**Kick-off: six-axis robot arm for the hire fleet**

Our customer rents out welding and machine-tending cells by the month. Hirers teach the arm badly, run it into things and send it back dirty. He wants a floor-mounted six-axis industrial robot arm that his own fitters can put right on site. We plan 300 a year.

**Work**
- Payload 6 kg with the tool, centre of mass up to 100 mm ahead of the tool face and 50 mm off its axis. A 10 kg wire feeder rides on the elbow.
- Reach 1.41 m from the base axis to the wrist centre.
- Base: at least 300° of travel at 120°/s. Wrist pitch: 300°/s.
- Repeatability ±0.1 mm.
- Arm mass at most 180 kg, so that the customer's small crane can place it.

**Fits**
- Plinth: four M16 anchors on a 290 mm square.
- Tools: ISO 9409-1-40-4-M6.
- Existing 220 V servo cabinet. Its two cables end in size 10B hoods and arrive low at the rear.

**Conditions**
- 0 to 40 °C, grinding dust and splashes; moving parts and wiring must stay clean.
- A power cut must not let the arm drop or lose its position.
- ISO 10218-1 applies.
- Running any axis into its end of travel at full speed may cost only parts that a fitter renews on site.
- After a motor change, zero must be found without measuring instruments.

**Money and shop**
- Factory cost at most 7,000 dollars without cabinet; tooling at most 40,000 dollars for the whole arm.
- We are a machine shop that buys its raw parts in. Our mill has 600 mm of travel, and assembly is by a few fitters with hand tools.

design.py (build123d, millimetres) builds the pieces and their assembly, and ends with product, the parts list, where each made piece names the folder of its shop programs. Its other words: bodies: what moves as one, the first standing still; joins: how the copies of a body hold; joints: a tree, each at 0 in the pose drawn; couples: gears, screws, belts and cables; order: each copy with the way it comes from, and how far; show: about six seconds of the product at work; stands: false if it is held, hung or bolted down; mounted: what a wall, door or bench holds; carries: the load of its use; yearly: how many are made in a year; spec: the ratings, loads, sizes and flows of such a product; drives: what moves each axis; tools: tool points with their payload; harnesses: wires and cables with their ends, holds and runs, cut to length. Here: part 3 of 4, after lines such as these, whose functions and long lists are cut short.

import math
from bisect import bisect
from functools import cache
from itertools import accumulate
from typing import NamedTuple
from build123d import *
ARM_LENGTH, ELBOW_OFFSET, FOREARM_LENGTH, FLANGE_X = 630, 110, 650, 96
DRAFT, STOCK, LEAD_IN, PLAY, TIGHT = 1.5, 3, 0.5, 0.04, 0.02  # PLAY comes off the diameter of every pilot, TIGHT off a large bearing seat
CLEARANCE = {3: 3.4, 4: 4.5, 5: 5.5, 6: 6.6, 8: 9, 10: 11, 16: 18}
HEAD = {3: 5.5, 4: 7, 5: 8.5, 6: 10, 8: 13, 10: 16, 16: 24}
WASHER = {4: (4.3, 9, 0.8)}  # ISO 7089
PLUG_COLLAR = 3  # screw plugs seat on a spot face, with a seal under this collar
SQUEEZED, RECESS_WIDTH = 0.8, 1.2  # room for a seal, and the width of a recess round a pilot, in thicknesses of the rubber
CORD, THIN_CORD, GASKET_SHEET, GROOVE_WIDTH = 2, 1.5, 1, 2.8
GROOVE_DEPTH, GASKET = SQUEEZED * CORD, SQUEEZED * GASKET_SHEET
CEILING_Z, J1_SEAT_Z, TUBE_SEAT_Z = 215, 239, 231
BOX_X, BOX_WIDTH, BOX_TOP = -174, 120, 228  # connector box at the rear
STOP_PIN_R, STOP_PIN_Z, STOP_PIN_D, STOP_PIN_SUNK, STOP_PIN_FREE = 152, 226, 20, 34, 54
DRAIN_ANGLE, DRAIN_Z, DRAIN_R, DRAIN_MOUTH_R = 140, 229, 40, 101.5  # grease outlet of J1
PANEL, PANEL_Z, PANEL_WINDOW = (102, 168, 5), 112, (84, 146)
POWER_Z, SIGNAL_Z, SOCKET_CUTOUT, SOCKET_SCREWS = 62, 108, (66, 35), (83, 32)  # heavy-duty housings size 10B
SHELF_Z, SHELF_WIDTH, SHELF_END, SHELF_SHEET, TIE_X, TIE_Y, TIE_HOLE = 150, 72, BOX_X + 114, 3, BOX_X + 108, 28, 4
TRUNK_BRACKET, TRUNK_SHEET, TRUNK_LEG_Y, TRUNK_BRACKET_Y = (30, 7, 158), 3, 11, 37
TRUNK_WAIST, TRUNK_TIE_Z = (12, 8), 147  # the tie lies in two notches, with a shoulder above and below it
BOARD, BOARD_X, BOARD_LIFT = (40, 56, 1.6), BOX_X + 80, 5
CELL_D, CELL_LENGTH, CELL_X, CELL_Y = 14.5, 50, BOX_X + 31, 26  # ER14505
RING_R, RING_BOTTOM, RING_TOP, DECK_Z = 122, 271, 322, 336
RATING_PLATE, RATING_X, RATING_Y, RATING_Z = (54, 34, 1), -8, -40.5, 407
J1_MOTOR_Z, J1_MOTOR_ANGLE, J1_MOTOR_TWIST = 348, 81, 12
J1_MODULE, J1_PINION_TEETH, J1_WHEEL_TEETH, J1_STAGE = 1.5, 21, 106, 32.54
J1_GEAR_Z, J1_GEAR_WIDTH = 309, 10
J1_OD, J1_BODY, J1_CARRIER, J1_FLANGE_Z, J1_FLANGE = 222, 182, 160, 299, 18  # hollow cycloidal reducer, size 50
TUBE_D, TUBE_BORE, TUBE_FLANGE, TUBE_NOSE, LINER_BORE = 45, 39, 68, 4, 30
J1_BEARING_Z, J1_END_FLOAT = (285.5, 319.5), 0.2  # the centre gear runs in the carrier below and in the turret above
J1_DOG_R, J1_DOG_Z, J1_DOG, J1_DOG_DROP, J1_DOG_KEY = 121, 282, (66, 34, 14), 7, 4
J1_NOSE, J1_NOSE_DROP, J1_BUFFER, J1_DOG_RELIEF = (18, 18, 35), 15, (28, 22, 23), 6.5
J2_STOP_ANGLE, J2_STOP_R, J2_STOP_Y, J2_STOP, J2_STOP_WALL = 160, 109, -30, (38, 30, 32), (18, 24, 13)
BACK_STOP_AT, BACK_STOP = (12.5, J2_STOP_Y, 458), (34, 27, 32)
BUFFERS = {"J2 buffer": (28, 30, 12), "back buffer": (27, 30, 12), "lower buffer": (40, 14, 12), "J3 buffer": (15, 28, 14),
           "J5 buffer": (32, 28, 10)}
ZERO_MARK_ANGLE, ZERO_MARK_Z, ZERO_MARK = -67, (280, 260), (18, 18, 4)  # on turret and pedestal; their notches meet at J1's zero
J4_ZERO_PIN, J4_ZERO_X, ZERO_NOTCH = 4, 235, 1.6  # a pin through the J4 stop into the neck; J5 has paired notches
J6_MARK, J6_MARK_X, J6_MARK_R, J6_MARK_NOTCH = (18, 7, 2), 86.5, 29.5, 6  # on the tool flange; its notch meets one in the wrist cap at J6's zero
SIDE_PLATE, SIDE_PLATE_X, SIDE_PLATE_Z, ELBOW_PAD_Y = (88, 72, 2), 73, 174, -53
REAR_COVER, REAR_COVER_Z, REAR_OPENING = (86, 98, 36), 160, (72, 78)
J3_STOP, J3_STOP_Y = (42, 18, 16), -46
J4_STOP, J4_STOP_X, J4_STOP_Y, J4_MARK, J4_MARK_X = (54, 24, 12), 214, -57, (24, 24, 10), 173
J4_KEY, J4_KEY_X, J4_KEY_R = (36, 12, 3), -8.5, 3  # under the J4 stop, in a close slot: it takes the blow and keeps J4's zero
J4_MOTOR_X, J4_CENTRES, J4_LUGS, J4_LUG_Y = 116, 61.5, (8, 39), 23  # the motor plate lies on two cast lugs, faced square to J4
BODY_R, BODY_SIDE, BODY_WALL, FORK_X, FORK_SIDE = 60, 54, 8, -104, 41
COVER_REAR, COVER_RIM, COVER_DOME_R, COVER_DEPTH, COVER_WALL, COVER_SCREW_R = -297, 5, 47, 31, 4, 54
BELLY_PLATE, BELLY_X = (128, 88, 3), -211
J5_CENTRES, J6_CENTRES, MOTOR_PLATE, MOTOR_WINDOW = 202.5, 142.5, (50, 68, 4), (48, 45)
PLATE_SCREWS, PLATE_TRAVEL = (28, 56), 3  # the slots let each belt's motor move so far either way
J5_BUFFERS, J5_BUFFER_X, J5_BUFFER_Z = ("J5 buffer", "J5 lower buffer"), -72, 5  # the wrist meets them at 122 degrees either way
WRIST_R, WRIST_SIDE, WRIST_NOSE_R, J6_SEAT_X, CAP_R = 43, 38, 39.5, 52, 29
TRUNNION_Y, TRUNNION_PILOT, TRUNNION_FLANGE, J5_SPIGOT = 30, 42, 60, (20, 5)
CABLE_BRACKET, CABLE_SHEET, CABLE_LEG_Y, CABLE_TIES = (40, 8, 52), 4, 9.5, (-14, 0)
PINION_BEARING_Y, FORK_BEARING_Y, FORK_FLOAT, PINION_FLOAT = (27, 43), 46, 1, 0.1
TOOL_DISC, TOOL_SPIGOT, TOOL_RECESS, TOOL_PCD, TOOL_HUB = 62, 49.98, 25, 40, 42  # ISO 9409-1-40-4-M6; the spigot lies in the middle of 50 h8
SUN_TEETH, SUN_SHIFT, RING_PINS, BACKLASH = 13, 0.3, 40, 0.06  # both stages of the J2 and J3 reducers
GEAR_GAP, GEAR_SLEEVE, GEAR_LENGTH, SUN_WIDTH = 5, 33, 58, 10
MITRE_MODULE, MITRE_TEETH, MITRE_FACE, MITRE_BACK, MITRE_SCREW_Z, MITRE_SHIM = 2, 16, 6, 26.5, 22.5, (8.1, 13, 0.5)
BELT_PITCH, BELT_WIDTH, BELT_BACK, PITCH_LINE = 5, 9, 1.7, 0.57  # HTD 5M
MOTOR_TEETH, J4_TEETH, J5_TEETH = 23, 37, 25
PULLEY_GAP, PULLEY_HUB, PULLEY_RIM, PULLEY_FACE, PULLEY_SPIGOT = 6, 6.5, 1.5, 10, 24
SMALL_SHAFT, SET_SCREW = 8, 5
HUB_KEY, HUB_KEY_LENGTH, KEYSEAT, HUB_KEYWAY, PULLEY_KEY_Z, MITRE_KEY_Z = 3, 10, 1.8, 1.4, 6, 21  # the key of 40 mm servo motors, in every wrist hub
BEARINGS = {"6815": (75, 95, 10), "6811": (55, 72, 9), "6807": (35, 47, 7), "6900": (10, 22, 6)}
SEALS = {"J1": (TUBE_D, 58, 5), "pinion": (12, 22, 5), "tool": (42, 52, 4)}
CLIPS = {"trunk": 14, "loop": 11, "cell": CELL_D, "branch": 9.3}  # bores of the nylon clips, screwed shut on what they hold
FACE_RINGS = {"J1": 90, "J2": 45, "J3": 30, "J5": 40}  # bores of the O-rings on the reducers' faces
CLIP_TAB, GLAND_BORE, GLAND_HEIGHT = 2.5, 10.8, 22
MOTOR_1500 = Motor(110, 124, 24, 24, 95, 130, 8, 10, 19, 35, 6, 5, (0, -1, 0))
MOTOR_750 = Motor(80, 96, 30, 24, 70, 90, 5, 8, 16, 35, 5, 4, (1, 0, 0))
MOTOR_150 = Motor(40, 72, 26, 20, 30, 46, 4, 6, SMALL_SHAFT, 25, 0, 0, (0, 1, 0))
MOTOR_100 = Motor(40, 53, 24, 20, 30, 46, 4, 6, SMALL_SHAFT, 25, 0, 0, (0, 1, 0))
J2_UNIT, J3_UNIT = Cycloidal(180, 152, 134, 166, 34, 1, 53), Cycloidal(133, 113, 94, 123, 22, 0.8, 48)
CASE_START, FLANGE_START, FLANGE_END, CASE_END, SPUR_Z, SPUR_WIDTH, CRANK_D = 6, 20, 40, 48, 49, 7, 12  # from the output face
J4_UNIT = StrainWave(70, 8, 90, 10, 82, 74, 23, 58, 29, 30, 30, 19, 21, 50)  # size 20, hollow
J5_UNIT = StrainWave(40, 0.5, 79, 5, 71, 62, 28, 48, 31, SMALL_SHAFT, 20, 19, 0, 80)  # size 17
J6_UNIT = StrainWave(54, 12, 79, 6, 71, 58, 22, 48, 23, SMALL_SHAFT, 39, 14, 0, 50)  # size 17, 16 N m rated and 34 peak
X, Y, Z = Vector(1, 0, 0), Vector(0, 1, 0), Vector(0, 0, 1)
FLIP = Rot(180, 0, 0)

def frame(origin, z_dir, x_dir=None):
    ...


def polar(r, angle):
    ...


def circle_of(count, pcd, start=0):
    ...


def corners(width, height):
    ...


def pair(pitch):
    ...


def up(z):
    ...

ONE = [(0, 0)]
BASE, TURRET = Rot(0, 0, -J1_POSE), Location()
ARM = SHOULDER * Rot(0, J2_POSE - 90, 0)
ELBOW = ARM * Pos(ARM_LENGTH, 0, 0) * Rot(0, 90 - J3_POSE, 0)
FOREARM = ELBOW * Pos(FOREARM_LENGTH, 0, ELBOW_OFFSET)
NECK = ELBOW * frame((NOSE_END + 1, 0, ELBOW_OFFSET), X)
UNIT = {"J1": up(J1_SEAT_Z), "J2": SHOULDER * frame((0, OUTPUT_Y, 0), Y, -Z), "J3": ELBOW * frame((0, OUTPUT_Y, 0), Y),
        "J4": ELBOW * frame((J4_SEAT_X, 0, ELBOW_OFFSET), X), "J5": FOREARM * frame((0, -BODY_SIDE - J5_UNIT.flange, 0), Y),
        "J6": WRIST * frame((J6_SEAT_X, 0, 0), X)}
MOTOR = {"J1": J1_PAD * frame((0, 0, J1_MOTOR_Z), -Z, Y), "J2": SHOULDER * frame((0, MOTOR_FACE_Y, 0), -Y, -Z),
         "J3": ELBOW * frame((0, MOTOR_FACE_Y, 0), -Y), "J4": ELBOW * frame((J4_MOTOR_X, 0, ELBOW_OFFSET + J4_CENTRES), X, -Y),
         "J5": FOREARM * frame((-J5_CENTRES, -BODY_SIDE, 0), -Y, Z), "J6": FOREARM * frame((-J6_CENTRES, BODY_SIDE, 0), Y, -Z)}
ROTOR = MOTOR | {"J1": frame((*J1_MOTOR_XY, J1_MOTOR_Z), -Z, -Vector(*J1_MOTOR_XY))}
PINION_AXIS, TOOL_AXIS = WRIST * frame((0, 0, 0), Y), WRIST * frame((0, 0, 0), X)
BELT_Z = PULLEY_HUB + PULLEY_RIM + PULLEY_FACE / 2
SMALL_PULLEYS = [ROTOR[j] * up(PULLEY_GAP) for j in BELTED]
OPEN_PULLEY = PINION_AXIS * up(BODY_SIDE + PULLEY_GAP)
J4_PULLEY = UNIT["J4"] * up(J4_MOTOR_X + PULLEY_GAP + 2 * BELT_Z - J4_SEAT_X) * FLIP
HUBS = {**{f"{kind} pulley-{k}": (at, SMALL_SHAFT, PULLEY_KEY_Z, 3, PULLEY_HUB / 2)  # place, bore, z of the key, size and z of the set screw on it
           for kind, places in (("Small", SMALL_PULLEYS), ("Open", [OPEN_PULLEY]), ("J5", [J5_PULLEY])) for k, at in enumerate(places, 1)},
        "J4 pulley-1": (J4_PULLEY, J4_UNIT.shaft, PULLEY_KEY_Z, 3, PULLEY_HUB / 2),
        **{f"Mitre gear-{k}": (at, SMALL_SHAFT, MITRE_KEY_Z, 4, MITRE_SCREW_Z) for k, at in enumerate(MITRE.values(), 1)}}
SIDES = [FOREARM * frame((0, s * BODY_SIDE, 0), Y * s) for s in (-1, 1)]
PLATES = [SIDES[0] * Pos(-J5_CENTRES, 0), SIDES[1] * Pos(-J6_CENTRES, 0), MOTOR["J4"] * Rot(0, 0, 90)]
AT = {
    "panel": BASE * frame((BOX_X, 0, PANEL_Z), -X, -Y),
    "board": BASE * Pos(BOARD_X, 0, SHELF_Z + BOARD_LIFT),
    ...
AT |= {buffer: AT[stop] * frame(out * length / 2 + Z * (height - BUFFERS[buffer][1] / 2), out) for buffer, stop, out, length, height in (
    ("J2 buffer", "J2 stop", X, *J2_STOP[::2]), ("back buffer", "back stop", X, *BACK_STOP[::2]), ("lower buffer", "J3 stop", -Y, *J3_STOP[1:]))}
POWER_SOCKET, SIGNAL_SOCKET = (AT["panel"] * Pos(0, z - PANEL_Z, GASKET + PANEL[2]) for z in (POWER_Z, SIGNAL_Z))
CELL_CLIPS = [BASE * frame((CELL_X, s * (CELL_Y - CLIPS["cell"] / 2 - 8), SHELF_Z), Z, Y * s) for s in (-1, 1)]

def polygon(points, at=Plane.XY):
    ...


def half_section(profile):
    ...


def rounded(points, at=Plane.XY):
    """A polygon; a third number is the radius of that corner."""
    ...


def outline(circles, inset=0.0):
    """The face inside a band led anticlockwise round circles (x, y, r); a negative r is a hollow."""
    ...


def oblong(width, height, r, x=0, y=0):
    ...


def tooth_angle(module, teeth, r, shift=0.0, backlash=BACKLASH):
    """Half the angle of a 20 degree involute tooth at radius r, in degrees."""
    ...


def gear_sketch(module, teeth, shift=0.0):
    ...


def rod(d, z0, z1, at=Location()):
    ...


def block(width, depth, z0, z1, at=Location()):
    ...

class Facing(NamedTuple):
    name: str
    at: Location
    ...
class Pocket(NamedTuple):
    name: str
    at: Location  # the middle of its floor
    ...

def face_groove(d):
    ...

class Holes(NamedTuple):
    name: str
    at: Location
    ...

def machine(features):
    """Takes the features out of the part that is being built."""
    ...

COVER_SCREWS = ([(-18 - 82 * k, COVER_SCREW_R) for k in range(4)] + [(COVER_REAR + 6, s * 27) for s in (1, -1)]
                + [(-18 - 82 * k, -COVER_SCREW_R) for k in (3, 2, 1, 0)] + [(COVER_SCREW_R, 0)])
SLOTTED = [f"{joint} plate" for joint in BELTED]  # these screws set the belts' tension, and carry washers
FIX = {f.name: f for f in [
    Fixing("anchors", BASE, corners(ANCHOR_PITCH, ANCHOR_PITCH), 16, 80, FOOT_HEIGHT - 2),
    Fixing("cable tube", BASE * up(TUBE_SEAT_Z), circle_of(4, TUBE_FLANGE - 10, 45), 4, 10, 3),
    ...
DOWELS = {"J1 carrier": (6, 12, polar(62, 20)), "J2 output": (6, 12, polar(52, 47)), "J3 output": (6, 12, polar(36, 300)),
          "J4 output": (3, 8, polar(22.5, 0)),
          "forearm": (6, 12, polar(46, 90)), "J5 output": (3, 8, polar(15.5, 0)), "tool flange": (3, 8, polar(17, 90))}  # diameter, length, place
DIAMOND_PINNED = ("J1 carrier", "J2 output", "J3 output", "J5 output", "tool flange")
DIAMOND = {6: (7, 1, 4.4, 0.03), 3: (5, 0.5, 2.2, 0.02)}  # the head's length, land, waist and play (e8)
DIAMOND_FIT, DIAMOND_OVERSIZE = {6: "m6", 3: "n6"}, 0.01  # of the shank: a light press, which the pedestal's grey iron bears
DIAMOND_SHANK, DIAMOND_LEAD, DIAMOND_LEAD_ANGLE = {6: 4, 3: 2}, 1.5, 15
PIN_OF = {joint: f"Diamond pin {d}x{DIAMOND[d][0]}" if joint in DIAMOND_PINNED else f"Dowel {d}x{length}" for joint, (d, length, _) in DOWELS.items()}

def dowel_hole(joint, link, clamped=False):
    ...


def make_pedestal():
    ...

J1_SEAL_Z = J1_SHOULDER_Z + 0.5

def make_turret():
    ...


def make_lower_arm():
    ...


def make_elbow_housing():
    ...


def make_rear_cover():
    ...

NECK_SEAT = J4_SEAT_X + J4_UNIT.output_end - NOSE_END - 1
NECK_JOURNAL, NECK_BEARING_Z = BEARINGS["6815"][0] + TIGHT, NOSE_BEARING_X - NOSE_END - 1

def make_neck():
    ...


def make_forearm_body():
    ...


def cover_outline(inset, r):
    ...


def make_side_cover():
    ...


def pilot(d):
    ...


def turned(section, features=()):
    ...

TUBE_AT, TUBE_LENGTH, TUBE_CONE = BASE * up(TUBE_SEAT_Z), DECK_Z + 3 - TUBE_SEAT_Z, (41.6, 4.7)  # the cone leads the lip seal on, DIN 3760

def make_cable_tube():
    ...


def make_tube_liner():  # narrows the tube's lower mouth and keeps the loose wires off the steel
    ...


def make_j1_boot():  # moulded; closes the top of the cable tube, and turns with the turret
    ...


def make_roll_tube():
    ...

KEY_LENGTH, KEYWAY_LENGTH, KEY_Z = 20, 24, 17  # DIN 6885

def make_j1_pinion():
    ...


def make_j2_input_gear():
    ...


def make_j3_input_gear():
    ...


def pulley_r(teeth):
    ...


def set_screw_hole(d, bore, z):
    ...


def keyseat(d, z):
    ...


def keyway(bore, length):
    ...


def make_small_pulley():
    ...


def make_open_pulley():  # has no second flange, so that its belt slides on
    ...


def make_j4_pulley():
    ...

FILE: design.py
PULLEY_FLANGE = [(PULLEY_SPIGOT / 2, 0), (pulley_r(MOTOR_TEETH) + 3, 0), (pulley_r(MOTOR_TEETH) + 3, PULLEY_RIM, LEAD_IN),
                 (PULLEY_SPIGOT / 2, PULLEY_RIM, 0.4)]


def make_pulley_flange():
    return turned(PULLEY_FLANGE)


MITRE_CONE = MITRE_MODULE * MITRE_TEETH / 2 * math.sqrt(2)
MITRE_TOE = 1 - MITRE_FACE / MITRE_CONE


def mitre_point(height, across=0.0, share=1.0):
    """A point of the back cone, at a height over the pitch cone, drawn toward the apex by share."""
    return Vector((MITRE_CONE + height) / math.sqrt(2), across, (MITRE_CONE - height) / math.sqrt(2)) * share


def mitre_flank():
    """One flank of a tooth gap on the back cone, from root to tip."""
    teeth = MITRE_TEETH * math.sqrt(2)
    radii = [MITRE_CONE + MITRE_MODULE * h for h in (-1.3, -0.65, -0.25, 0.2, 0.7, 1.25)]
    points = [polar(r, 180 / teeth - tooth_angle(MITRE_MODULE, teeth, r)) for r in radii]
    return [mitre_point(along - MITRE_CONE, across) for along, across in points]


def mitre_section():
    corner = lambda height, share: (round(mitre_point(height * MITRE_MODULE, 0, share).X, 2), round(mitre_point(height * MITRE_MODULE, 0, share).Z, 2))
    bore, hub, dish, back = SMALL_SHAFT / 2, SMALL_SHAFT / 2 + 6, corner(-1.5, MITRE_TOE), corner(-1.7, 1)
    return [(bore, dish[1]), dish, corner(0.9, MITRE_TOE), corner(0.9, 1), back, (hub, back[1]), (hub, MITRE_BACK, 0.3), (bore, MITRE_BACK, 0.4)]


def mitre_gap(share):
    left = [p * share for p in mitre_flank()]
    right = [Vector(p.X, -p.Y, p.Z) for p in left[::-1]]
    return Wire([Edge.make_spline(left), Edge.make_line(left[-1], right[0]), Edge.make_spline(right), Edge.make_line(right[-1], left[0])])


def make_mitre_gear():  # bought in ground pairs
    with BuildPart() as part:
        revolve(half_section(mitre_section()), Axis.Z)
        with PolarLocations(0, MITRE_TEETH, 180 / MITRE_TEETH):
            add(Solid.make_loft([mitre_gap(MITRE_TOE - 0.02), mitre_gap(1.02)], ruled=True), mode=Mode.SUBTRACT)
        add(keyway(SMALL_SHAFT, MITRE_BACK), mode=Mode.SUBTRACT)
        machine([set_screw_hole(4, SMALL_SHAFT, MITRE_SCREW_Z)._replace(depth=6)])
    return part.part


PULLEY_Y, SHAFT_END_Y, COLLAR_Y = BODY_SIDE + PULLEY_GAP, BODY_SIDE + MOTOR_100.shaft_length, PINION_BEARING_Y[1] + BEARINGS["6900"][2]
PINION_JOURNAL, PINION_COLLAR = BEARINGS["6900"][0] + TIGHT / 4, SEALS["pinion"][0]  # ground, the journal to k5
PINION_SHAFT = [(0, 14), (SMALL_SHAFT / 2 - 0.01, 14, LEAD_IN), (SMALL_SHAFT / 2 - 0.01, PINION_BEARING_Y[0] + 0.2), (PINION_JOURNAL / 2, PINION_BEARING_Y[0] + 0.2, 0.3),
                (PINION_JOURNAL / 2, COLLAR_Y), (PINION_COLLAR / 2, COLLAR_Y), (PINION_COLLAR / 2, PULLEY_Y, LEAD_IN),
                (SMALL_SHAFT / 2 - 0.01, PULLEY_Y), (SMALL_SHAFT / 2 - 0.01, SHAFT_END_Y, LEAD_IN), (0, SHAFT_END_Y)]
PINION_SHAFT_CUTS = [keyseat(SMALL_SHAFT, z) for z in (MITRE_KEY_Z, PULLEY_Y + PULLEY_KEY_Z)]


def make_pinion_shaft():
    return turned(PINION_SHAFT, PINION_SHAFT_CUTS)


SPACER_Y = PINION_BEARING_Y[0] + BEARINGS["6900"][2]
PINION_SPACER = [(5.1, 0), (6.5, 0, 0.2), (6.5, PINION_BEARING_Y[1] - SPACER_Y, 0.2), (5.1, PINION_BEARING_Y[1] - SPACER_Y)]


def make_pinion_spacer():  # between the inner rings
    return turned(PINION_SPACER)


# The pinion's outer rings slide in the trunnion (H7). The fork bearing's inner ring floats on it (g6): the reducer alone locates the wrist.
PINION_SEAT_R, FORK_JOURNAL_R = (BEARINGS["6900"][1] + PLAY / 2) / 2, (BEARINGS["6807"][0] - PLAY / 2) / 2
TRUNNION_END, FORK_SEAT_R = BODY_SIDE + 2, (BEARINGS["6807"][1] - TIGHT) / 2
TRUNNION = [(PINION_SEAT_R, TRUNNION_Y - 4, LEAD_IN), (pilot(TRUNNION_PILOT), TRUNNION_Y - 4, LEAD_IN), (pilot(TRUNNION_PILOT), TRUNNION_Y),
            (TRUNNION_FLANGE / 2, TRUNNION_Y, 0.3), (TRUNNION_FLANGE / 2, TRUNNION_Y + 6, 0.3), (19, TRUNNION_Y + 6),
            (19, FORK_BEARING_Y - FORK_FLOAT), (FORK_JOURNAL_R, FORK_BEARING_Y - FORK_FLOAT), (FORK_JOURNAL_R, TRUNNION_END, LEAD_IN),
            (PINION_SEAT_R, TRUNNION_END, LEAD_IN), (PINION_SEAT_R, PINION_BEARING_Y[1] - PINION_FLOAT), (9.5, PINION_BEARING_Y[1] - PINION_FLOAT),
            (9.5, SPACER_Y), (PINION_SEAT_R, SPACER_Y)]
TRUNNION_CUTS = [FIX["trunnion"].clear_from_behind(PINION_AXIS)]


def make_trunnion():
    return turned(TRUNNION, TRUNNION_CUTS)


BEARING_SEAT = [(FORK_SEAT_R, -12, LEAD_IN), (pilot(J5_UNIT.body), -12, LEAD_IN), (pilot(J5_UNIT.body), 0), (J5_UNIT.od / 2, 0, 0.3),
                (J5_UNIT.od / 2, 4, LEAD_IN), (21, 4, LEAD_IN), (21, -1), (FORK_SEAT_R, -1)]
BEARING_SEAT_CUTS = [FIX["bearing seat"].clear(SIDES[1])]


def make_bearing_seat():
    return turned(BEARING_SEAT, BEARING_SEAT_CUTS)


def zero_notch(name, at, r, length):
    """A notch along the rim of radius r, on the side that x of "at" points to; it starts at z = 0."""
    return Pocket(name, at * Pos(r + 1, 0), 3.6, ZERO_NOTCH, ZERO_NOTCH / 2 - 0.02, length)


CAP_AT, CAP_LENGTH, CAP_LIP, CAP_STEP = UNIT["J6"] * up(J6_UNIT.flange), 24, 1.5, J6_UNIT.body_end - J6_UNIT.flange + 0.5
WRIST_CAP = [(J6_UNIT.body / 2, 0, LEAD_IN), (WRIST_NOSE_R, 0, 0.3), (WRIST_NOSE_R, 8, 1), (CAP_R + 3, 8), (CAP_R + 3, CAP_STEP + 2.5, 1),
             (CAP_R, CAP_STEP + 2.5), (CAP_R, CAP_LENGTH, LEAD_IN), (TOOL_HUB / 2 + 1, CAP_LENGTH), (TOOL_HUB / 2 + 1, CAP_LENGTH - CAP_LIP),
             (SEALS["tool"][1] / 2, CAP_LENGTH - CAP_LIP), (SEALS["tool"][1] / 2, CAP_STEP, LEAD_IN), (J6_UNIT.body / 2, CAP_STEP)]
WRIST_CAP_CUTS = [FIX["J6 case"].clear(CAP_AT, 8), zero_notch("J5 zero notch", up(4), WRIST_NOSE_R, 4),
                  zero_notch("J6 zero notch", up(CAP_LENGTH - 4) * Rot(0, 0, 180 - math.degrees(math.asin(J6_MARK_NOTCH / CAP_R))), CAP_R, 4)]


def make_wrist_cap():
    return turned(WRIST_CAP, WRIST_CAP_CUTS)


TOOL_AT, TOOL_LENGTH = UNIT["J6"] * up(J6_UNIT.output_end), FLANGE_X - J6_SEAT_X - J6_UNIT.output_end
TOOL_FLANGE = [(0, -2), (pilot(20), -2, LEAD_IN), (pilot(20), 0), (TOOL_HUB / 2, 0, 0.8), (TOOL_HUB / 2, 8), (TOOL_DISC / 2, 8, LEAD_IN),
               (TOOL_DISC / 2, TOOL_LENGTH - 6, LEAD_IN),
               (TOOL_SPIGOT / 2, TOOL_LENGTH - 6), (TOOL_SPIGOT / 2, TOOL_LENGTH, LEAD_IN), (TOOL_RECESS / 2, TOOL_LENGTH, LEAD_IN),
               (TOOL_RECESS / 2, TOOL_LENGTH - 6), (0, TOOL_LENGTH - 6)]
TOOL_FLANGE_CUTS = [FIX["tool flange"].sunk(TOOL_AT, 3.5, 6), FIX["tool flange"].clear(TOOL_AT), dowel_hole("tool flange", TOOL_AT, True),
                    Holes("tool screws", up(TOOL_LENGTH), circle_of(4, TOOL_PCD, 45), 6, 8, "tap"),
                    Holes("tool dowel", up(TOOL_LENGTH), circle_of(1, TOOL_PCD, 90), 6, 6, "ream"),
                    Facing("seat of the J6 mark", TOOL_AT.inverse() * AT["J6 mark"], J6_MARK[0] + 4, J6_MARK[1] + 2, 1), FIX["J6 mark"].tapped(TOOL_AT)]


def make_tool_flange():  # ISO 9409-1-40-4-M6
    return turned(TOOL_FLANGE, TOOL_FLANGE_CUTS)


# ---------------------------------------------------------------- stops
STOPS = {"J1 dog": J1_DOG, "J2 stop": J2_STOP, "back stop": BACK_STOP, "J3 stop": J3_STOP, "J4 stop": J4_STOP, "J4 mark": J4_MARK, **BUFFERS}
STOP_CORNER = 2


def stop_cuts(name):
    extra = {"J1 dog": [Pocket("room for the base mark", Pos(0, RING_BOTTOM - J1_DOG_Z - 10.5, J1_DOG_RELIEF) * FLIP, J1_DOG[0] + 20, 20, 8.5,
                               J1_DOG_RELIEF + J1_DOG_KEY)],
             "J4 stop": [Pocket("room for the dog", Pos(25, s * 12, 5) * FLIP, 22, 16, 3.2, 5) for s in (-1, 1)]
             + [Holes("J4 zero pin", Pos(J4_ZERO_X - J4_STOP_X, 0, J4_STOP[2]), ONE, J4_ZERO_PIN, J4_STOP[2] + 1, "ream")],
             **{stop: [FIX[buffer].tapped(AT[stop])] for stop, buffer in (("J2 stop", "J2 buffer"), ("back stop", "back buffer"), ("J3 stop", "lower buffer"))}}
    return [FIX[name].sunk(AT[name], STOPS[name][2] - FIX[name].grip, 2 * FIX[name].d * (name in BUFFERS)), FIX[name].clear(AT[name]), *extra.get(name, [])]


def stop_block(name):
    width, depth, height = STOPS[name]
    with BuildPart() as part:
        with BuildSketch():
            RectangleRounded(width, depth, STOP_CORNER)
        extrude(amount=height)
        machine(stop_cuts(name))
    return part.part


STOP_PIN = [(0, -STOP_PIN_SUNK), (pilot(STOP_PIN_D), -STOP_PIN_SUNK, 1), (pilot(STOP_PIN_D), STOP_PIN_FREE, 1), (0, STOP_PIN_FREE)]


def make_j1_stop():
    return turned(STOP_PIN)


def make_j1_dog():
    with BuildPart() as part:
        with BuildSketch(Pos(0, -J1_DOG_DROP)):
            RectangleRounded(*J1_DOG[:2], STOP_CORNER)
        extrude(amount=J1_DOG[2])
        with BuildSketch(Pos(0, -J1_NOSE_DROP)):
            RectangleRounded(*J1_NOSE[:2], STOP_CORNER)
        extrude(amount=J1_NOSE[2])
        with BuildSketch(Pos(0, -J1_DOG_DROP)):  # the key that passes the blow to the turret
            RectangleRounded(J1_NOSE[0], J1_DOG[1], STOP_CORNER)
        extrude(amount=-J1_DOG_KEY)
        machine(stop_cuts("J1 dog"))
    return part.part


def make_j1_buffer():  # a rubber cap on the dog's nose
    with BuildPart() as part:
        with BuildSketch():
            RectangleRounded(*J1_BUFFER[:2], 4)
        extrude(amount=J1_BUFFER[2])
        fillet(part.edges().group_by(Axis.Z)[-1], 1.5)
        with BuildSketch():
            RectangleRounded(*J1_NOSE[:2], STOP_CORNER)
        extrude(amount=J1_NOSE[2] - J1_DOG[2], mode=Mode.SUBTRACT)
    return part.part


def make_back_stop():
    return stop_block("back stop")


def make_j2_stop():
    return stop_block("J2 stop")


def make_j3_stop():
    return stop_block("J3 stop")


def make_j2_buffer():
    return stop_block("J2 buffer")


def make_back_buffer():
    return stop_block("back buffer")


def make_lower_buffer():
    return stop_block("lower buffer")


def make_j3_buffer():
    return stop_block("J3 buffer")


def make_j5_buffer():
    return stop_block("J5 buffer")


def make_j4_stop():
    with BuildPart() as part:
        add(stop_block("J4 stop"))
        with BuildSketch():
            with Locations((J4_KEY_X, 0)):
                RectangleRounded(*J4_KEY[:2], J4_KEY_R)
            with Locations(FIX["J4 stop"].points):
                Circle(CLEARANCE[FIX["J4 stop"].d] / 2, mode=Mode.SUBTRACT)
        extrude(amount=-J4_KEY[2])
    return part.part


def make_j4_mark():
    return stop_block("J4 mark")


# ---------------------------------------------------------------- sheet
def plate(size, r, features=(), windows=()):
    with BuildPart() as part:
        with BuildSketch():
            RectangleRounded(*size[:2], r)
            for window in windows:
                add(window, mode=Mode.SUBTRACT)
        extrude(amount=size[2])
        if features:
            machine(features)
    return part.part


PANEL_AT = AT["panel"] * up(GASKET)
PANEL_HOLES = [*(FIX[name].tapped(PANEL_AT, PANEL[2]) for name in ("power socket", "signal socket", "plate earth")), FIX["shelf"].clear(PANEL_AT)]


def make_connector_plate():
    return plate(PANEL, 6, [FIX["panel"].clear(PANEL_AT), *PANEL_HOLES],
                 [outline(oblong(*SOCKET_CUTOUT, 2, 0, z - PANEL_Z)) for z in (POWER_Z, SIGNAL_Z)])


def make_connector_gasket():
    return plate((*PANEL[:2], GASKET_SHEET), 6, [FIX["panel"].clear(AT["panel"])], [outline(oblong(*PANEL_WINDOW, 10))])


def make_rating_plate():
    return plate(RATING_PLATE, 2, [FIX["rating plate"].clear(AT["rating plate"])])


def make_zero_mark():
    return plate(ZERO_MARK, 2, [FIX["zero mark"].clear(AT["zero mark"])], [polygon([(-2, -10), (2, -10), (0, -7.5)])])


def make_j6_mark():
    notch = Pos(J6_MARK_NOTCH, J6_MARK[1] / 2) * polygon([(-1.5, 1), (0, -1.5), (1.5, 1)])
    return plate(J6_MARK, 1, [FIX["J6 mark"].clear(AT["J6 mark"])], [notch])


def make_side_plate():
    return plate(SIDE_PLATE, 5, [FIX["side plate"].clear(AT["side plate"] * up(GASKET))])


def make_belly_plate():
    return plate(BELLY_PLATE, 7, [FIX["belly"].clear(AT["belly"] * up(GASKET))])


def cover_gasket(name, size, r, rim, window_r):
    return plate((*size[:2], GASKET_SHEET), r, [FIX[name].clear(AT[name])], [outline(oblong(size[0] - 2 * rim, size[1] - 2 * rim, window_r))])


def make_rear_gasket():
    return cover_gasket("rear cover", REAR_COVER, 10, 6, 20)


def make_plate_gasket():
    return cover_gasket("side plate", SIDE_PLATE, 5, 7, 11)


def make_belly_gasket():
    return cover_gasket("belly", BELLY_PLATE, 7, 12, 10)


MOTOR_PLATE_TAPS = [FIX["J5 motor"].tapped(PLATES[0])]


def make_motor_plate():  # slotted, to tension the belt
    slots = [outline(oblong(4.6 + 2 * PLATE_TRAVEL, 4.6, 2.25, x, y)) for x, y in FIX["J5 plate"].points]
    return plate(MOTOR_PLATE, 5, MOTOR_PLATE_TAPS, [*slots, Face(Wire.make_circle(MOTOR_100.pilot / 2 + 0.15))])


def make_side_gasket():
    with BuildPart() as part:
        with BuildSketch():
            add(outline(cover_outline(0.5, 15.5)))
            add(outline(cover_outline(BODY_R - COVER_DOME_R + 2, 12)), mode=Mode.SUBTRACT)
            with Locations(COVER_SCREWS):
                Circle(CLEARANCE[4] / 2, mode=Mode.SUBTRACT)
        extrude(amount=GASKET_SHEET)
    return part.part


def angle_section(foot, y, height, t):
    """A foot from -foot to a leg at y, bent round a radius of the sheet's thickness."""
    return rounded([(-foot, 0), (y + t, 0, 2 * t), (y + t, height), (y, height), (y, t, t), (-foot, t)], Plane.YZ)


def make_trunk_bracket():
    width, foot, height = TRUNK_BRACKET
    with BuildPart() as part:
        extrude(angle_section(foot, TRUNK_LEG_Y, height, TRUNK_SHEET), width / 2, both=True)
        with Locations([(s * (width + TRUNK_WAIST[0]) / 2, TRUNK_LEG_Y, TRUNK_TIE_Z) for s in (-1, 1)]):
            Box(width, 4 * TRUNK_SHEET, TRUNK_WAIST[1], mode=Mode.SUBTRACT)
        machine([FIX["trunk bracket"].clear(AT["trunk bracket"])])
    return part.part


CABLE_BRACKET_HOLES = [FIX["elbow bracket"].tapped(AT["elbow bracket"]),
                      Holes("tie", frame((0, CABLE_LEG_Y + CABLE_SHEET, CABLE_BRACKET[2] - 12), Y), [(x, 0) for x in CABLE_TIES], TIE_HOLE, CABLE_SHEET + 1)]


def make_cable_bracket():
    width, foot, height = CABLE_BRACKET
    with BuildPart() as part:
        extrude(angle_section(foot, CABLE_LEG_Y, height, CABLE_SHEET), width / 2, both=True)
        machine(CABLE_BRACKET_HOLES)
    return part.part


SHELF_FLANGE = 22
SHELF_TAPS = [FIX[name].tapped(BASE, SHELF_SHEET) for name in ("shelf", "board", "cell clips")] + [FIX["plate earth"].clear_from_behind(BASE)]


def make_battery_shelf():  # comes out with the connector plate, to change the cells
    t, x, z = SHELF_SHEET, BOX_X - GASKET, SHELF_Z
    with BuildPart() as part:
        extrude(rounded([(x, z - SHELF_FLANGE), (x + t, z - SHELF_FLANGE), (x + t, z - t, t), (SHELF_END, z - t), (SHELF_END, z), (x, z, 2 * t)], Plane.XZ),
                SHELF_WIDTH / 2, both=True)
        machine([*SHELF_TAPS, Holes("tie", up(SHELF_Z), [(TIE_X, TIE_Y)], TIE_HOLE, t + 1)])
    return part.part


def make_battery_board():
    return plate(BOARD, 2, [Holes("screws", up(BOARD[2]), FIX["board"].points, 3.2, 3)])


# ---------------------------------------------------------------- bought servo motors: flange face at z = 0, shaft toward +z
def motor_socket(m, encoder):
    """The mouth of the power or the encoder socket, z pointing the way the plug comes out, and the socket's size."""
    size = (16 if encoder else 28 if m is MOTOR_1500 else 22) if m.key else 9
    z = -(m.stator + m.brake + m.encoder / 2) if encoder else min(size / 2 + 5, 16) - m.stator
    out = Vector(m.plug_way)
    return frame(Vector(m.side / 2 + size / 2 * (not out.X), 0, z) + out * (13 if m.key else 7), out, Z), size


def add_socket(m, encoder):
    mouth, size = motor_socket(m, encoder)
    if m.key:
        add([block(size + 2, size + 4, -15, -10, mouth), rod(size - 1, -10, 0, mouth)] + [block(size, size + 4, -24, -15, mouth)] * (not m.plug_way[0]))
        add(rod(size - 4, -9, 0, mouth) - rod(size - 8, -9, 0, mouth), mode=Mode.SUBTRACT)
    else:
        add(block(size + 2, 14, -7, 7, Pos(m.side / 2 + size / 2 - 1, 0, mouth.position.Z)))
        add(block(10.2, 7.2, -6, 0, mouth), mode=Mode.SUBTRACT)


def motor_outline(m, inset=0):
    with BuildSketch() as sketch:
        RectangleRounded(m.side - 2 * inset, m.side - 2 * inset, m.side / 4)
        with Locations(circle_of(4, m.pcd, 45)):
            Circle(HEAD[m.screw] / 2 + 0.8 + inset, mode=Mode.SUBTRACT)
    return sketch.sketch


@cache
def make_stator(m):
    with BuildPart() as part:
        with BuildSketch():
            RectangleRounded(m.side, m.side, m.side / 12)
            with Locations(circle_of(4, m.pcd, 45)):
                Circle(CLEARANCE[m.screw] / 2, mode=Mode.SUBTRACT)
        extrude(amount=-m.flange)
        extrude(motor_outline(m), -m.stator)
        revolve(half_section([(0, 0), (pilot(m.pilot), 0), (pilot(m.pilot), 4 if m.key else 2.5, 0.3), (0, 4 if m.key else 2.5)]), Axis.Z)
        add([rod(m.shaft + 0.1, -m.stator, 5), rod(m.side * 0.5 + 1, 8 - m.stator, -12)], mode=Mode.SUBTRACT)
        add_socket(m, False)
    return part.part


@cache
def make_brake(m):
    with BuildPart() as part:
        extrude(up(-m.stator) * motor_outline(m, 0.5), -m.brake)
        add(rod(m.shaft + 0.1, -m.stator - m.brake, 0), mode=Mode.SUBTRACT)
    return part.part


@cache
def make_encoder(m):
    front = -m.stator - m.brake
    with BuildPart() as part:
        with BuildSketch(Plane.XY.offset(front)):
            RectangleRounded(m.side - 2, m.side - 2, m.side * 0.47)
        extrude(amount=-m.encoder)
        fillet(part.edges().group_by(Axis.Z)[0], 2)
        extrude(up(front) * motor_outline(m), -m.encoder, mode=Mode.INTERSECT)
        add(rod(m.side / 2, front - m.encoder + 4, front), mode=Mode.SUBTRACT)
        add_socket(m, True)
    return part.part


def key_place(m):
    return frame((m.shaft / 2 - m.key / 2 - 0.5, 0, KEY_Z), X, Z)


@cache
def make_key(size, length=KEY_LENGTH):
    with BuildPart() as part:
        with BuildSketch():
            SlotOverall(length, size)
        extrude(amount=size)
    return part.part


@cache
def make_rotor(m):
    r, drum, back = m.shaft / 2 - 0.01, m.side / 4, -m.stator - m.brake - m.encoder / 2
    with BuildPart() as part:
        revolve(half_section([(0, back), (r, back), (r, 8.1 - m.stator), (drum, 8.1 - m.stator), (drum, -12.1), (r, -12.1),
                              (r, m.shaft_length, LEAD_IN), (0, m.shaft_length)]), Axis.Z)
        if m.key:
            with BuildSketch(key_place(m)):
                SlotOverall(KEY_LENGTH, m.key)
            extrude(amount=m.key, mode=Mode.SUBTRACT)
            machine([Holes("end", up(m.shaft_length), ONE, m.end_screw, 10, "tap")])
        else:
            machine([keyseat(m.shaft, PULLEY_GAP + PULLEY_KEY_Z)])
    return part.part


# ---------------------------------------------------------------- bought reducers
def case_section(od, body, inner, start, flange_start, flange_end, end):
    r, groove = pilot(body), flange_end + 2.5
    return [(inner + 0.1, start), (r, start, LEAD_IN), (r, flange_start), (od / 2, flange_start, LEAD_IN), (od / 2, flange_end, LEAD_IN),
            (r, flange_end), (r, groove),
            (body / 2 - GROOVE_DEPTH, groove), (body / 2 - GROOVE_DEPTH, groove + GROOVE_WIDTH), (r, groove + GROOVE_WIDTH), (r, end, LEAD_IN),
            (inner - 5.9, end),
            (inner - 5.9, end - 7.9), (inner + 3.1, end - 7.9), (inner + 3.1, start + 7.9), (inner + 0.1, start + 7.9)]


def carrier_section(r, start, end):
    return [(r - PLAY / 2, 0, LEAD_IN), (r - PLAY / 2, start + 8), (r + 3, start + 8), (r + 3, end - 8), (r - 6, end - 8), (r - 6, end)]


J1_FLANGE_END = J1_FLANGE_Z - J1_SEAT_Z


def make_j1_case():
    return turned(case_section(J1_OD, J1_BODY, J1_CARRIER / 2, 7, J1_FLANGE_END - J1_FLANGE, J1_FLANGE_END, J1_FLANGE_END + 7),
                  [FIX["J1 case"].clear(UNIT["J1"])])


def make_j1_carrier():  # without the crank bores through which the grease passes
    (bore, outer, width), top, floor = BEARINGS["6811"], J1_FLANGE_END + 7, J1_BEARING_Z[0] - J1_SEAT_Z
    return turned([(bore / 2, 2), (DRAIN_R + 3, 2), (DRAIN_R + 3, 0), *carrier_section(J1_CARRIER / 2, 7, top), (40.5, top), (40.5, floor + width),
                   (outer / 2, floor + width, LEAD_IN), (outer / 2, floor), (outer / 2 - 2.5, floor), (outer / 2 - 2.5, floor - 1), (bore / 2, floor - 1)],
                  [FIX["J1 carrier"].tapped(UNIT["J1"]), dowel_hole("J1 carrier", UNIT["J1"])])


def make_j1_wheel():
    (bore, _, width), (lower, upper) = BEARINGS["6811"], (z - J1_GEAR_Z for z in J1_BEARING_Z)
    r = (bore + TIGHT / 2) / 2
    with BuildPart() as part:
        extrude(gear_sketch(J1_MODULE, J1_WHEEL_TEETH), J1_GEAR_WIDTH, dir=Z)
        revolve(half_section([(0, lower), (r, lower, LEAD_IN), (r, upper + width, LEAD_IN), (0, upper + width)]), Axis.Z)
        add([rod(76, -10, 0), rod(80, -13.9, -9.9), rod(bore + 4, lower + width, upper)])
        add(rod(TUBE_D + 3, lower, upper + width), mode=Mode.SUBTRACT)
    return part.part


def make_cycloidal_case(joint, unit):
    jacking = Holes("jacking holes", up(FLANGE_END), circle_of(2, unit.pcd, 33.75), 5, FLANGE_END - FLANGE_START + 1)
    return turned(case_section(unit.od, unit.body, unit.output / 2, CASE_START, FLANGE_START, FLANGE_END, CASE_END),
                  [FIX[f"{joint} case"].clear(UNIT[joint]), jacking])


def spur_places(unit):
    centres = unit.module * (SUN_TEETH + unit.teeth) / 2
    return [Pos(*polar(centres, a), SPUR_Z) * Rot(0, 0, a + 180 + (180 + a * SUN_TEETH) / unit.teeth) for a in (0, 120, 240)]


def make_cycloidal_carrier(joint, unit):
    cranks = Holes("cranks", up(CASE_END), [tuple(at.position)[:2] for at in spur_places(unit)], CRANK_D + 0.06, 22.1, "counterbore")
    return turned([(unit.bore / 2, 0), *face_groove(FACE_RINGS[joint]), *carrier_section(unit.output / 2, CASE_START, CASE_END), (unit.bore / 2, CASE_END)],
                  [FIX[f"{joint} output"].tapped(UNIT[joint]), dowel_hole(f"{joint} output", UNIT[joint]), cranks])


@cache
def make_spur_gear(unit):
    with BuildPart() as part:
        extrude(gear_sketch(unit.module, unit.teeth, -SUN_SHIFT), SPUR_WIDTH, dir=Z)
        add(rod(CRANK_D, CASE_END - SPUR_Z - 22, SPUR_WIDTH + 2))
    return part.part


def make_wave_case(joint, u):
    inner, shaft = u.output / 2 + 0.1, u.shaft / 2 + 2.05
    return turned([(shaft, -u.back_length), (pilot(u.back), -u.back_length, 0.3), (pilot(u.back), 0), (u.od / 2, 0, 0.3), (u.od / 2, u.flange, 0.3),
                   (pilot(u.body), u.flange),
                   (pilot(u.body), u.body_end, LEAD_IN), (inner, u.body_end), (inner, u.body_end - 3.9), (inner + 1.5, u.body_end - 3.9),
                   (inner + 1.5, u.body_end - 8.1),
                   (inner, u.body_end - 8.1), (inner, 3), (shaft, 3)], [FIX[f"{joint} case"].clear(UNIT[joint])])


def make_flexspline(joint, u, fixing):
    r = pilot(u.output)
    middle = [(10, u.output_end, LEAD_IN), (10, u.output_end - 2.5), (0, u.output_end - 2.5)] if joint == "J6" else [(u.bore / 2, u.output_end)]
    if joint == "J5":
        middle = [(pilot(J5_SPIGOT[0]), u.output_end), (pilot(J5_SPIGOT[0]), u.output_end + J5_SPIGOT[1], 1), (0, u.output_end + J5_SPIGOT[1])]
    return turned([(u.bore / 2, 10.1), (r - 1, 10.1), (r - 1, 3.2), (r, 3.2), (r, u.body_end - 8), (r + 1.5, u.body_end - 8),
                   (r + 1.5, u.body_end - 4), (r, u.body_end - 4),
                   (r, u.output_end, LEAD_IN), *middle], [FIX[fixing].tapped(UNIT[joint]), dowel_hole(fixing, UNIT[joint])])


def make_wave_generator(u):
    r, cam, shoulder = u.shaft / 2 - 0.01, u.output / 2 - 1.1, u.seat - u.shaft_length
    with BuildPart() as part:
        revolve(half_section([(u.bore / 2, -u.shaft_length), (r, -u.shaft_length, LEAD_IN), (r, shoulder), (u.shaft / 2 + 2, shoulder),
                              (u.shaft / 2 + 2, 3.1), (cam, 3.1), (cam, 10), (u.bore / 2, 10)]), Axis.Z)
        machine([keyseat(u.shaft, shoulder - PULLEY_KEY_Z)])
    return part.part


# ---------------------------------------------------------------- other bought parts
def ring(bore, outer, width):
    return turned([(bore / 2, 0, 0.4), (outer / 2, 0, 0.4), (outer / 2, width, 0.4), (bore / 2, width, 0.4)])

@cache
def make_bearing_ring(name, outer_ring):
    """The row of balls goes with the outer ring, and runs in the deep groove of the inner one."""
    bore, outer, width = BEARINGS[name]
    race, groove = (bore + 0.32 * (outer - bore) + 0.1 * outer_ring) / 2, (outer - bore) / 20
    half = width / 4 - 0.05 * outer_ring
    track = [(race, 0), (race, width / 2 - half), (race - groove, width / 2 - half + groove), (race - groove, width / 2 + half - groove),
             (race, width / 2 + half), (race, width)]
    seat = (outer if outer_ring else bore) / 2
    return turned([*track, (seat, width, 0.4), (seat, 0, 0.4)])


def make_lip_seal(name):
    bore, outer, width = SEALS[name]
    return turned([(bore / 2, 0), (outer / 2, 0, 0.4), (outer / 2, width, 0.3), (outer / 2 - 1.5, width), (outer / 2 - 1.5, 1.5),
                   (bore / 2 + 1.5, 1.5), (bore / 2 + 1.5, width), (bore / 2, width)])


@cache
def make_o_ring(bore, cord=CORD):
    with BuildPart() as part:
        Torus((bore + cord) / 2, cord / 2)
    return part.part


def make_belt(teeth, centres):  # its back only, without the teeth
    band = lambda out: outline([(0, 0, pulley_r(teeth) + out), (-centres, 0, pulley_r(MOTOR_TEETH) + out)])
    with BuildPart() as part:
        with BuildSketch():
            add(band(BELT_BACK))
            add(band(0), mode=Mode.SUBTRACT)
        extrude(amount=BELT_WIDTH / 2, both=True)
    return part.part


def clip_centre(bore):
    return frame((bore / 2 + 8, 0, bore / 2 + 1.5), Y)


@cache
def make_clip(bore, screw=5):
    with BuildPart() as part:
        add([rod(bore + 2.9, -6, 6, clip_centre(bore)), block(bore / 2 + 14, 12, 0, CLIP_TAB, Pos(bore / 4 + 1, 0))])
        add([rod(bore, -6, 6, clip_centre(bore)), rod(CLEARANCE[screw], 0, CLIP_TAB)], mode=Mode.SUBTRACT)
    return part.part


@cache
def make_gland():
    with BuildPart() as part:
        revolve(half_section([(0, -9), (12.5, -9, 0.8), (12.5, 0), (13.5, 0), (13.5, GLAND_HEIGHT, 3), (0, GLAND_HEIGHT)]), Axis.Z)
        with BuildSketch(Plane.XY, Plane.XY.offset(10)):
            RegularPolygon(15, 6, major_radius=False)
        extrude(amount=6)
        revolve(half_section([(0, -9), (GLAND_BORE / 2 + 4, -9), (GLAND_BORE / 2, 4), (GLAND_BORE / 2, GLAND_HEIGHT - 3),
                              (GLAND_BORE / 2 + 1, GLAND_HEIGHT), (0, GLAND_HEIGHT)]), Axis.Z, mode=Mode.SUBTRACT)
    return part.part


def make_port_plug():
    with BuildPart() as part:
        revolve(half_section([(0, -8), (12.5, -8, 0.8), (12.5, 0), (15, 0), (15, 4, 1), (0, 4)]), Axis.Z)
        with BuildSketch(Plane.XY.offset(4)):
            RegularPolygon(4, 6, major_radius=False)
        extrude(amount=-5, mode=Mode.SUBTRACT)
    return part.part


@cache
def make_socket_housing():
    with BuildPart() as part:
        with BuildSketch():
            RectangleRounded(93, 43, 4)
            with Locations(corners(*SOCKET_SCREWS)):
                Circle(CLEARANCE[4] / 2, mode=Mode.SUBTRACT)
        extrude(amount=FIX["power socket"].grip)
        with BuildSketch():
            RectangleRounded(73, 42, 5)
        extrude(amount=28)
        add(rod(6, -41, 41, frame((0, 0, 16), X)))  # pins of the hood's latch
        add(block(64, 34, 0, 28), mode=Mode.SUBTRACT)
    return part.part


INSERT_DEPTH, PIN_FOOT, PIN_LENGTH, EARTH_LEAD = 12, 12, 8, 2


def make_power_insert():  # male, so that the cabinet's cable, which is the live side, ends in shrouded contacts
    with BuildPart() as part:
        add(block(64, 34, -INSERT_DEPTH, PIN_FOOT))
        with BuildSketch(Plane.XY.offset(PIN_FOOT)):
            with Locations([(-15, y) for y in (-10, 0, 10)]):  # J2's phases
                Circle(2)
            with Locations((7.5, 0)), GridLocations(6.5, 6, 4, 5):
                Circle(1.25)
        extrude(amount=PIN_LENGTH)
        with BuildSketch(Plane.XY.offset(PIN_FOOT)), Locations(pair(56)):  # the leading earth contacts
            Circle(2)
        extrude(amount=PIN_LENGTH + EARTH_LEAD)
    return part.part


def make_signal_insert():
    with BuildPart() as part:
        add(block(64, 34, -INSERT_DEPTH, 20))
        with BuildSketch(Plane.XY.offset(20)):
            with GridLocations(7, 4.6, 7, 6):
                Rectangle(2.4, 2.4)
        extrude(amount=-8, mode=Mode.SUBTRACT)
    return part.part


@cache
def make_cell():
    return turned([(0, -CELL_LENGTH / 2), (CELL_D / 2, -CELL_LENGTH / 2, 1), (CELL_D / 2, CELL_LENGTH / 2, 1), (0, CELL_LENGTH / 2)])


@cache
def make_washer(bore, outer, thickness):
    return turned([(bore / 2, 0), (outer / 2, 0), (outer / 2, thickness), (bore / 2, thickness)])


@cache
def make_dowel(d, length):
    return turned([(0, 0), (d / 2, 0, d / 10), (d / 2, length, d / 10), (0, length)])


@cache
def make_diamond_pin(d, length):
    head_length, land, waist, play = DIAMOND[d]
    head, shank, shoulder = (d - play) / 2, (DIAMOND_SHANK[d] + DIAMOND_OVERSIZE) / 2, length / 2
    tip, tip_r = shoulder - head_length, head - DIAMOND_LEAD * math.tan(math.radians(DIAMOND_LEAD_ANGLE))
    corner = math.sqrt(head ** 2 - (land / 2) ** 2)
    with BuildPart() as part:
        revolve(half_section([(0, tip), (tip_r, tip), (head, tip + DIAMOND_LEAD), (head, shoulder), (shank, shoulder), (shank, length, d / 10),
                              (0, length)]), Axis.Z)
        with BuildSketch(Plane.XY.offset(tip)):
            with PolarLocations(0, 2):
                Polygon((waist / 2, 0), (land / 2, -corner), (land / 2, -d), (d, 0), (land / 2, d), (land / 2, corner), align=None)
        extrude(amount=head_length, mode=Mode.SUBTRACT)
    return part.part


@cache
def make_screw(head, d, length):
    r, tip, height = d / 2, min(0.12 * d, 0.6), PLUG_COLLAR if head == "Plug" else d
    top = {"Set screw": [(r, 0), (0, 0)], "Button screw": [(r, 0), (0.95 * d, 0), (0.95 * d, 0.08 * d), (0.8 * d, 0.3 * d), (0.42 * d, 0.55 * d),
            (0, 0.55 * d)]}.get(
        head, [(r, 0), (HEAD[d] / 2, 0), (HEAD[d] / 2, height, d / 10), (0, height)])
    with BuildPart() as part:
        revolve(half_section([(0, -length), (r, -length, tip), *top]), Axis.Z)
        with BuildSketch(Plane.XY.offset(top[-1][1])):
            RegularPolygon(d * {"Set screw": 0.25, "Plug": 0.25, "Button screw": 0.31}.get(head, 0.4), 6, major_radius=False)
        extrude(amount=-d * (0.35 if head == "Button screw" else 0.5), mode=Mode.SUBTRACT)
    return part.part


# ---------------------------------------------------------------- assembly
SCREWED = [f for f in FIX.values() if f.name != "anchors"]  # the anchors belong to the foundation
BELTS = {"J4": (J4_TEETH, J4_CENTRES), "J5": (J5_TEETH, J5_CENTRES), "J6": (MOTOR_TEETH, J6_CENTRES)}
J1_WHEEL = up(J1_GEAR_Z) * Rot(0, 0, J1_MOTOR_ANGLE + 180 / J1_WHEEL_TEETH)
CELLS = [BASE * frame((CELL_X, s * CELL_Y, SHELF_Z + 1.5 + CLIPS["cell"] / 2), X) for s in (-1, 1)]
CASE_RINGS = {"J1": 178, "J2": 148, "J3": 109}  # bores of the O-rings on the reducers' cases


def screws(piece):
    return [f.at * Pos(x, y, f.grip) * make_screw(f.head, f.d, f.length) for f in SCREWED if f.piece() == piece for x, y in f.points]


def washers(d):
    return [FIX[joint].at * Pos(x, y, FIX[joint].grip - WASHER[d][2]) * make_washer(*WASHER[d]) for joint in SLOTTED if FIX[joint].d == d
            for x, y in FIX[joint].points]


def dowels(piece):
    return [FIX[joint].at * Pos(x, y, -length / 2) * Rot(0, 0, math.degrees(math.atan2(y, x)))
            * (make_diamond_pin if joint in DIAMOND_PINNED else make_dowel)(d, length)
            for joint, (d, length, (x, y)) in DOWELS.items() if PIN_OF[joint] == piece]


if __name__ == "__main__":
    groove, squeezed, thin_recess, gear_seat = up(2.5 + GROOVE_WIDTH / 2), up(GROOVE_DEPTH / 2), up(-SQUEEZED * THIN_CORD / 2), up(GEAR_GAP)
    side_cover, side_gasket, motor_plate, cable_bracket = make_side_cover(), make_side_gasket(), make_motor_plate(), make_cable_bracket()
    small_pulley, pulley_flange, mitre_gear, spacer = make_small_pulley(), make_pulley_flange(), make_mitre_gear(), ring(3.2, 6, BOARD_LIFT)
    zero_mark, j5_buffer = make_zero_mark(), make_j5_buffer()
    assembly = Compound(children=[
        BASE * make_pedestal(),  # Pedestal-1
        TUBE_AT * make_cable_tube(),  # Cable tube-1
        TUBE_AT * up(-TUBE_NOSE) * FLIP * make_tube_liner(),  # Tube liner-1
        TUBE_AT * FLIP * squeezed * make_o_ring(TUBE_D),  # Tube O-ring-1
        AT["trunk bracket"] * make_trunk_bracket(),  # Trunk bracket-1
        AT["J1 stop"] * make_j1_stop(),  # J1 stop-1
        AT["panel"] * make_connector_gasket(),  # Connector gasket-1
        PANEL_AT * make_connector_plate(),  # Connector plate-1
        POWER_SOCKET * make_socket_housing(),  # Socket housing-1
        POWER_SOCKET * make_power_insert(),  # Socket insert-1
        SIGNAL_SOCKET * make_socket_housing(),  # Signal socket-1
        SIGNAL_SOCKET * make_signal_insert(),  # Signal insert-1
        BASE * make_battery_shelf(),  # Battery shelf-1
        *[FIX["board"].at * Pos(x, y) * spacer for x, y in FIX["board"].points],  # Board spacer
        AT["board"] * make_battery_board(),  # Battery board-1
        *[at * make_cell() for at in CELLS],  # Backup cell
        *[at * make_clip(CLIPS["cell"], FIX["cell clips"].d) for at in CELL_CLIPS],  # Cell clip
        UNIT["J1"] * make_j1_carrier(),  # J1 reducer carrier-1
        UNIT["J1"] * make_j1_case(),  # J1 reducer case-1
        J1_WHEEL * make_j1_wheel(),  # J1 centre gear-1
        *[up(z) * make_bearing_ring("6811", False) for z in J1_BEARING_Z],  # J1 bearing inner ring
        *[up(z) * make_bearing_ring("6811", True) for z in J1_BEARING_Z],  # J1 bearing outer ring
        up(J1_SEAL_Z + SEALS["J1"][2]) * FLIP * make_lip_seal("J1"),  # J1 lip seal-1
        up(J1_FLANGE_Z) * groove * make_o_ring(CASE_RINGS["J1"]),  # J1 case O-ring-1
        UNIT["J1"] * FLIP * squeezed * make_o_ring(FACE_RINGS["J1"]),  # J1 face O-ring-1
        TURRET * make_turret(),  # Turret-1
        up(DECK_Z) * make_j1_boot(),  # J1 boot-1
        AT["rating plate"] * make_rating_plate(),  # Rating plate-1
        *[AT[name] * zero_mark for name in ("zero mark", "base mark")],  # Zero mark
        AT["J1 dog"] * make_j1_dog(),  # J1 dog-1
        AT["J1 dog"] * Pos(0, -J1_NOSE_DROP, J1_DOG[2]) * make_j1_buffer(),  # J1 buffer-1
        AT["J2 stop"] * make_j2_stop(),  # J2 stop-1
        AT["J2 buffer"] * make_j2_buffer(),  # J2 buffer-1
        AT["back stop"] * make_back_stop(),  # Back stop-1
        AT["back buffer"] * make_back_buffer(),  # Back buffer-1
        *[MOTOR[j] * make_stator(MOTOR_750) for j in ("J1", "J3")],  # Motor 750 W stator
        *[ROTOR[j] * make_rotor(MOTOR_750) for j in ("J1", "J3")],  # Motor 750 W rotor
        *[MOTOR[j] * make_brake(MOTOR_750) for j in ("J1", "J3")],  # Motor 750 W brake
        *[MOTOR[j] * make_encoder(MOTOR_750) for j in ("J1", "J3")],  # Motor 750 W encoder
        *[ROTOR[j] * key_place(MOTOR_750) * make_key(MOTOR_750.key) for j in ("J1", "J3")],  # Key 5x20
        *[MOTOR[j] * squeezed * make_o_ring(MOTOR_750.pilot) for j in ("J1", "J3")],  # Motor O-ring 70
        ROTOR["J1"] * gear_seat * make_j1_pinion(),  # J1 pinion-1
        MOTOR["J2"] * make_stator(MOTOR_1500),  # Motor 1500 W stator-1
        ROTOR["J2"] * make_rotor(MOTOR_1500),  # Motor 1500 W rotor-1
        MOTOR["J2"] * make_brake(MOTOR_1500),  # Motor 1500 W brake-1
        MOTOR["J2"] * make_encoder(MOTOR_1500),  # Motor 1500 W encoder-1
        ROTOR["J2"] * key_place(MOTOR_1500) * make_key(MOTOR_1500.key),  # Key 6x20-1
        MOTOR["J2"] * squeezed * make_o_ring(MOTOR_1500.pilot),  # Motor O-ring 95-1
        ROTOR["J2"] * gear_seat * make_j2_input_gear(),  # J2 input gear-1
        UNIT["J2"] * make_cycloidal_case("J2", J2_UNIT),  # J2 reducer case-1
        UNIT["J2"] * make_cycloidal_carrier("J2", J2_UNIT),  # J2 reducer carrier-1
        *[UNIT["J2"] * at * make_spur_gear(J2_UNIT) for at in spur_places(J2_UNIT)],  # J2 crank gear
        UNIT["J2"] * up(FLANGE_END) * groove * make_o_ring(CASE_RINGS["J2"]),  # J2 case O-ring-1
        UNIT["J2"] * squeezed * make_o_ring(FACE_RINGS["J2"]),  # J2 face O-ring-1
        ARM * make_lower_arm(),  # Lower arm-1
        UNIT["J3"] * make_cycloidal_case("J3", J3_UNIT),  # J3 reducer case-1
        UNIT["J3"] * make_cycloidal_carrier("J3", J3_UNIT),  # J3 reducer carrier-1
        *[UNIT["J3"] * at * make_spur_gear(J3_UNIT) for at in spur_places(J3_UNIT)],  # J3 crank gear
        UNIT["J3"] * up(FLANGE_END) * groove * make_o_ring(CASE_RINGS["J3"]),  # J3 case O-ring-1
        UNIT["J3"] * squeezed * make_o_ring(FACE_RINGS["J3"]),  # J3 face O-ring-1
        ROTOR["J3"] * gear_seat * make_j3_input_gear(),  # J3 input gear-1
        ELBOW * make_elbow_housing(),  # Elbow housing-1
        AT["rear cover"] * make_rear_gasket(),  # Rear gasket-1
        AT["rear cover"] * up(GASKET) * make_rear_cover(),  # Rear cover-1
        AT["side plate"] * make_plate_gasket(),  # Plate gasket-1
        AT["side plate"] * up(GASKET) * make_side_plate(),  # Side plate-1
        AT["belt port"] * make_port_plug(),  # Port plug-1
        AT["J3 buffer"] * make_j3_buffer(),  # J3 buffer-1
        AT["J3 stop"] * make_j3_stop(),  # J3 stop-1
        AT["lower buffer"] * make_lower_buffer(),  # Lower buffer-1
        AT["J4 stop"] * make_j4_stop(),  # J4 stop-1
        AT["J4 mark"] * make_j4_mark(),  # J4 mark-1
        MOTOR["J4"] * make_stator(MOTOR_150),  # Motor 150 W stator-1
        ROTOR["J4"] * make_rotor(MOTOR_150),  # Motor 150 W rotor-1
        MOTOR["J4"] * make_brake(MOTOR_150),  # Motor 150 W brake-1
        MOTOR["J4"] * make_encoder(MOTOR_150),  # Motor 150 W encoder-1
        *[at * small_pulley for at in SMALL_PULLEYS],  # Small pulley
        *[at * up(BELT_Z + PULLEY_FACE / 2) * pulley_flange for at in SMALL_PULLEYS],  # Pulley flange
        OPEN_PULLEY * make_open_pulley(),  # Open pulley-1
        *[at * keyseat(bore, z).at * make_key(HUB_KEY, HUB_KEY_LENGTH) for at, bore, z, *_ in HUBS.values()],  # Key 3x10
        J4_PULLEY * make_j4_pulley(),  # J4 pulley-1
        J4_PULLEY * up(BELT_Z) * Rot(0, 0, 90) * make_belt(*BELTS["J4"]),  # J4 belt-1
        UNIT["J4"] * make_wave_case("J4", J4_UNIT),  # J4 circular spline-1
        UNIT["J4"] * make_flexspline("J4", J4_UNIT, "J4 output"),  # J4 flexspline-1
        UNIT["J4"] * make_wave_generator(J4_UNIT),  # J4 wave generator-1
        NECK * up(NECK_SEAT + 2) * FLIP * make_roll_tube(),  # Roll tube-1
        NECK * make_neck(),  # Neck-1
        NECK * up(NECK_BEARING_Z) * make_bearing_ring("6815", False),  # Nose bearing inner ring-1
        NECK * up(NECK_BEARING_Z) * make_bearing_ring("6815", True),  # Nose bearing outer ring-1
        FOREARM * make_forearm_body(),  # Forearm body-1
        *[AT[name] * j5_buffer for name in J5_BUFFERS],  # J5 buffer
        AT["belly"] * make_belly_gasket(),  # Belly gasket-1
        AT["belly"] * up(GASKET) * make_belly_plate(),  # Belly plate-1
        *[at * side_gasket for at in SIDES],  # Side gasket
        *[at * up(GASKET) * side_cover for at in SIDES],  # Side cover
        *[at * motor_plate for at in PLATES],  # Motor plate
        *[MOTOR[j] * make_stator(MOTOR_100) for j in ("J5", "J6")],  # Motor 100 W stator
        *[ROTOR[j] * make_rotor(MOTOR_100) for j in ("J5", "J6")],  # Motor 100 W rotor
        *[MOTOR[j] * make_brake(MOTOR_100) for j in ("J5", "J6")],  # Motor 100 W brake
        *[MOTOR[j] * make_encoder(MOTOR_100) for j in ("J5", "J6")],  # Motor 100 W encoder
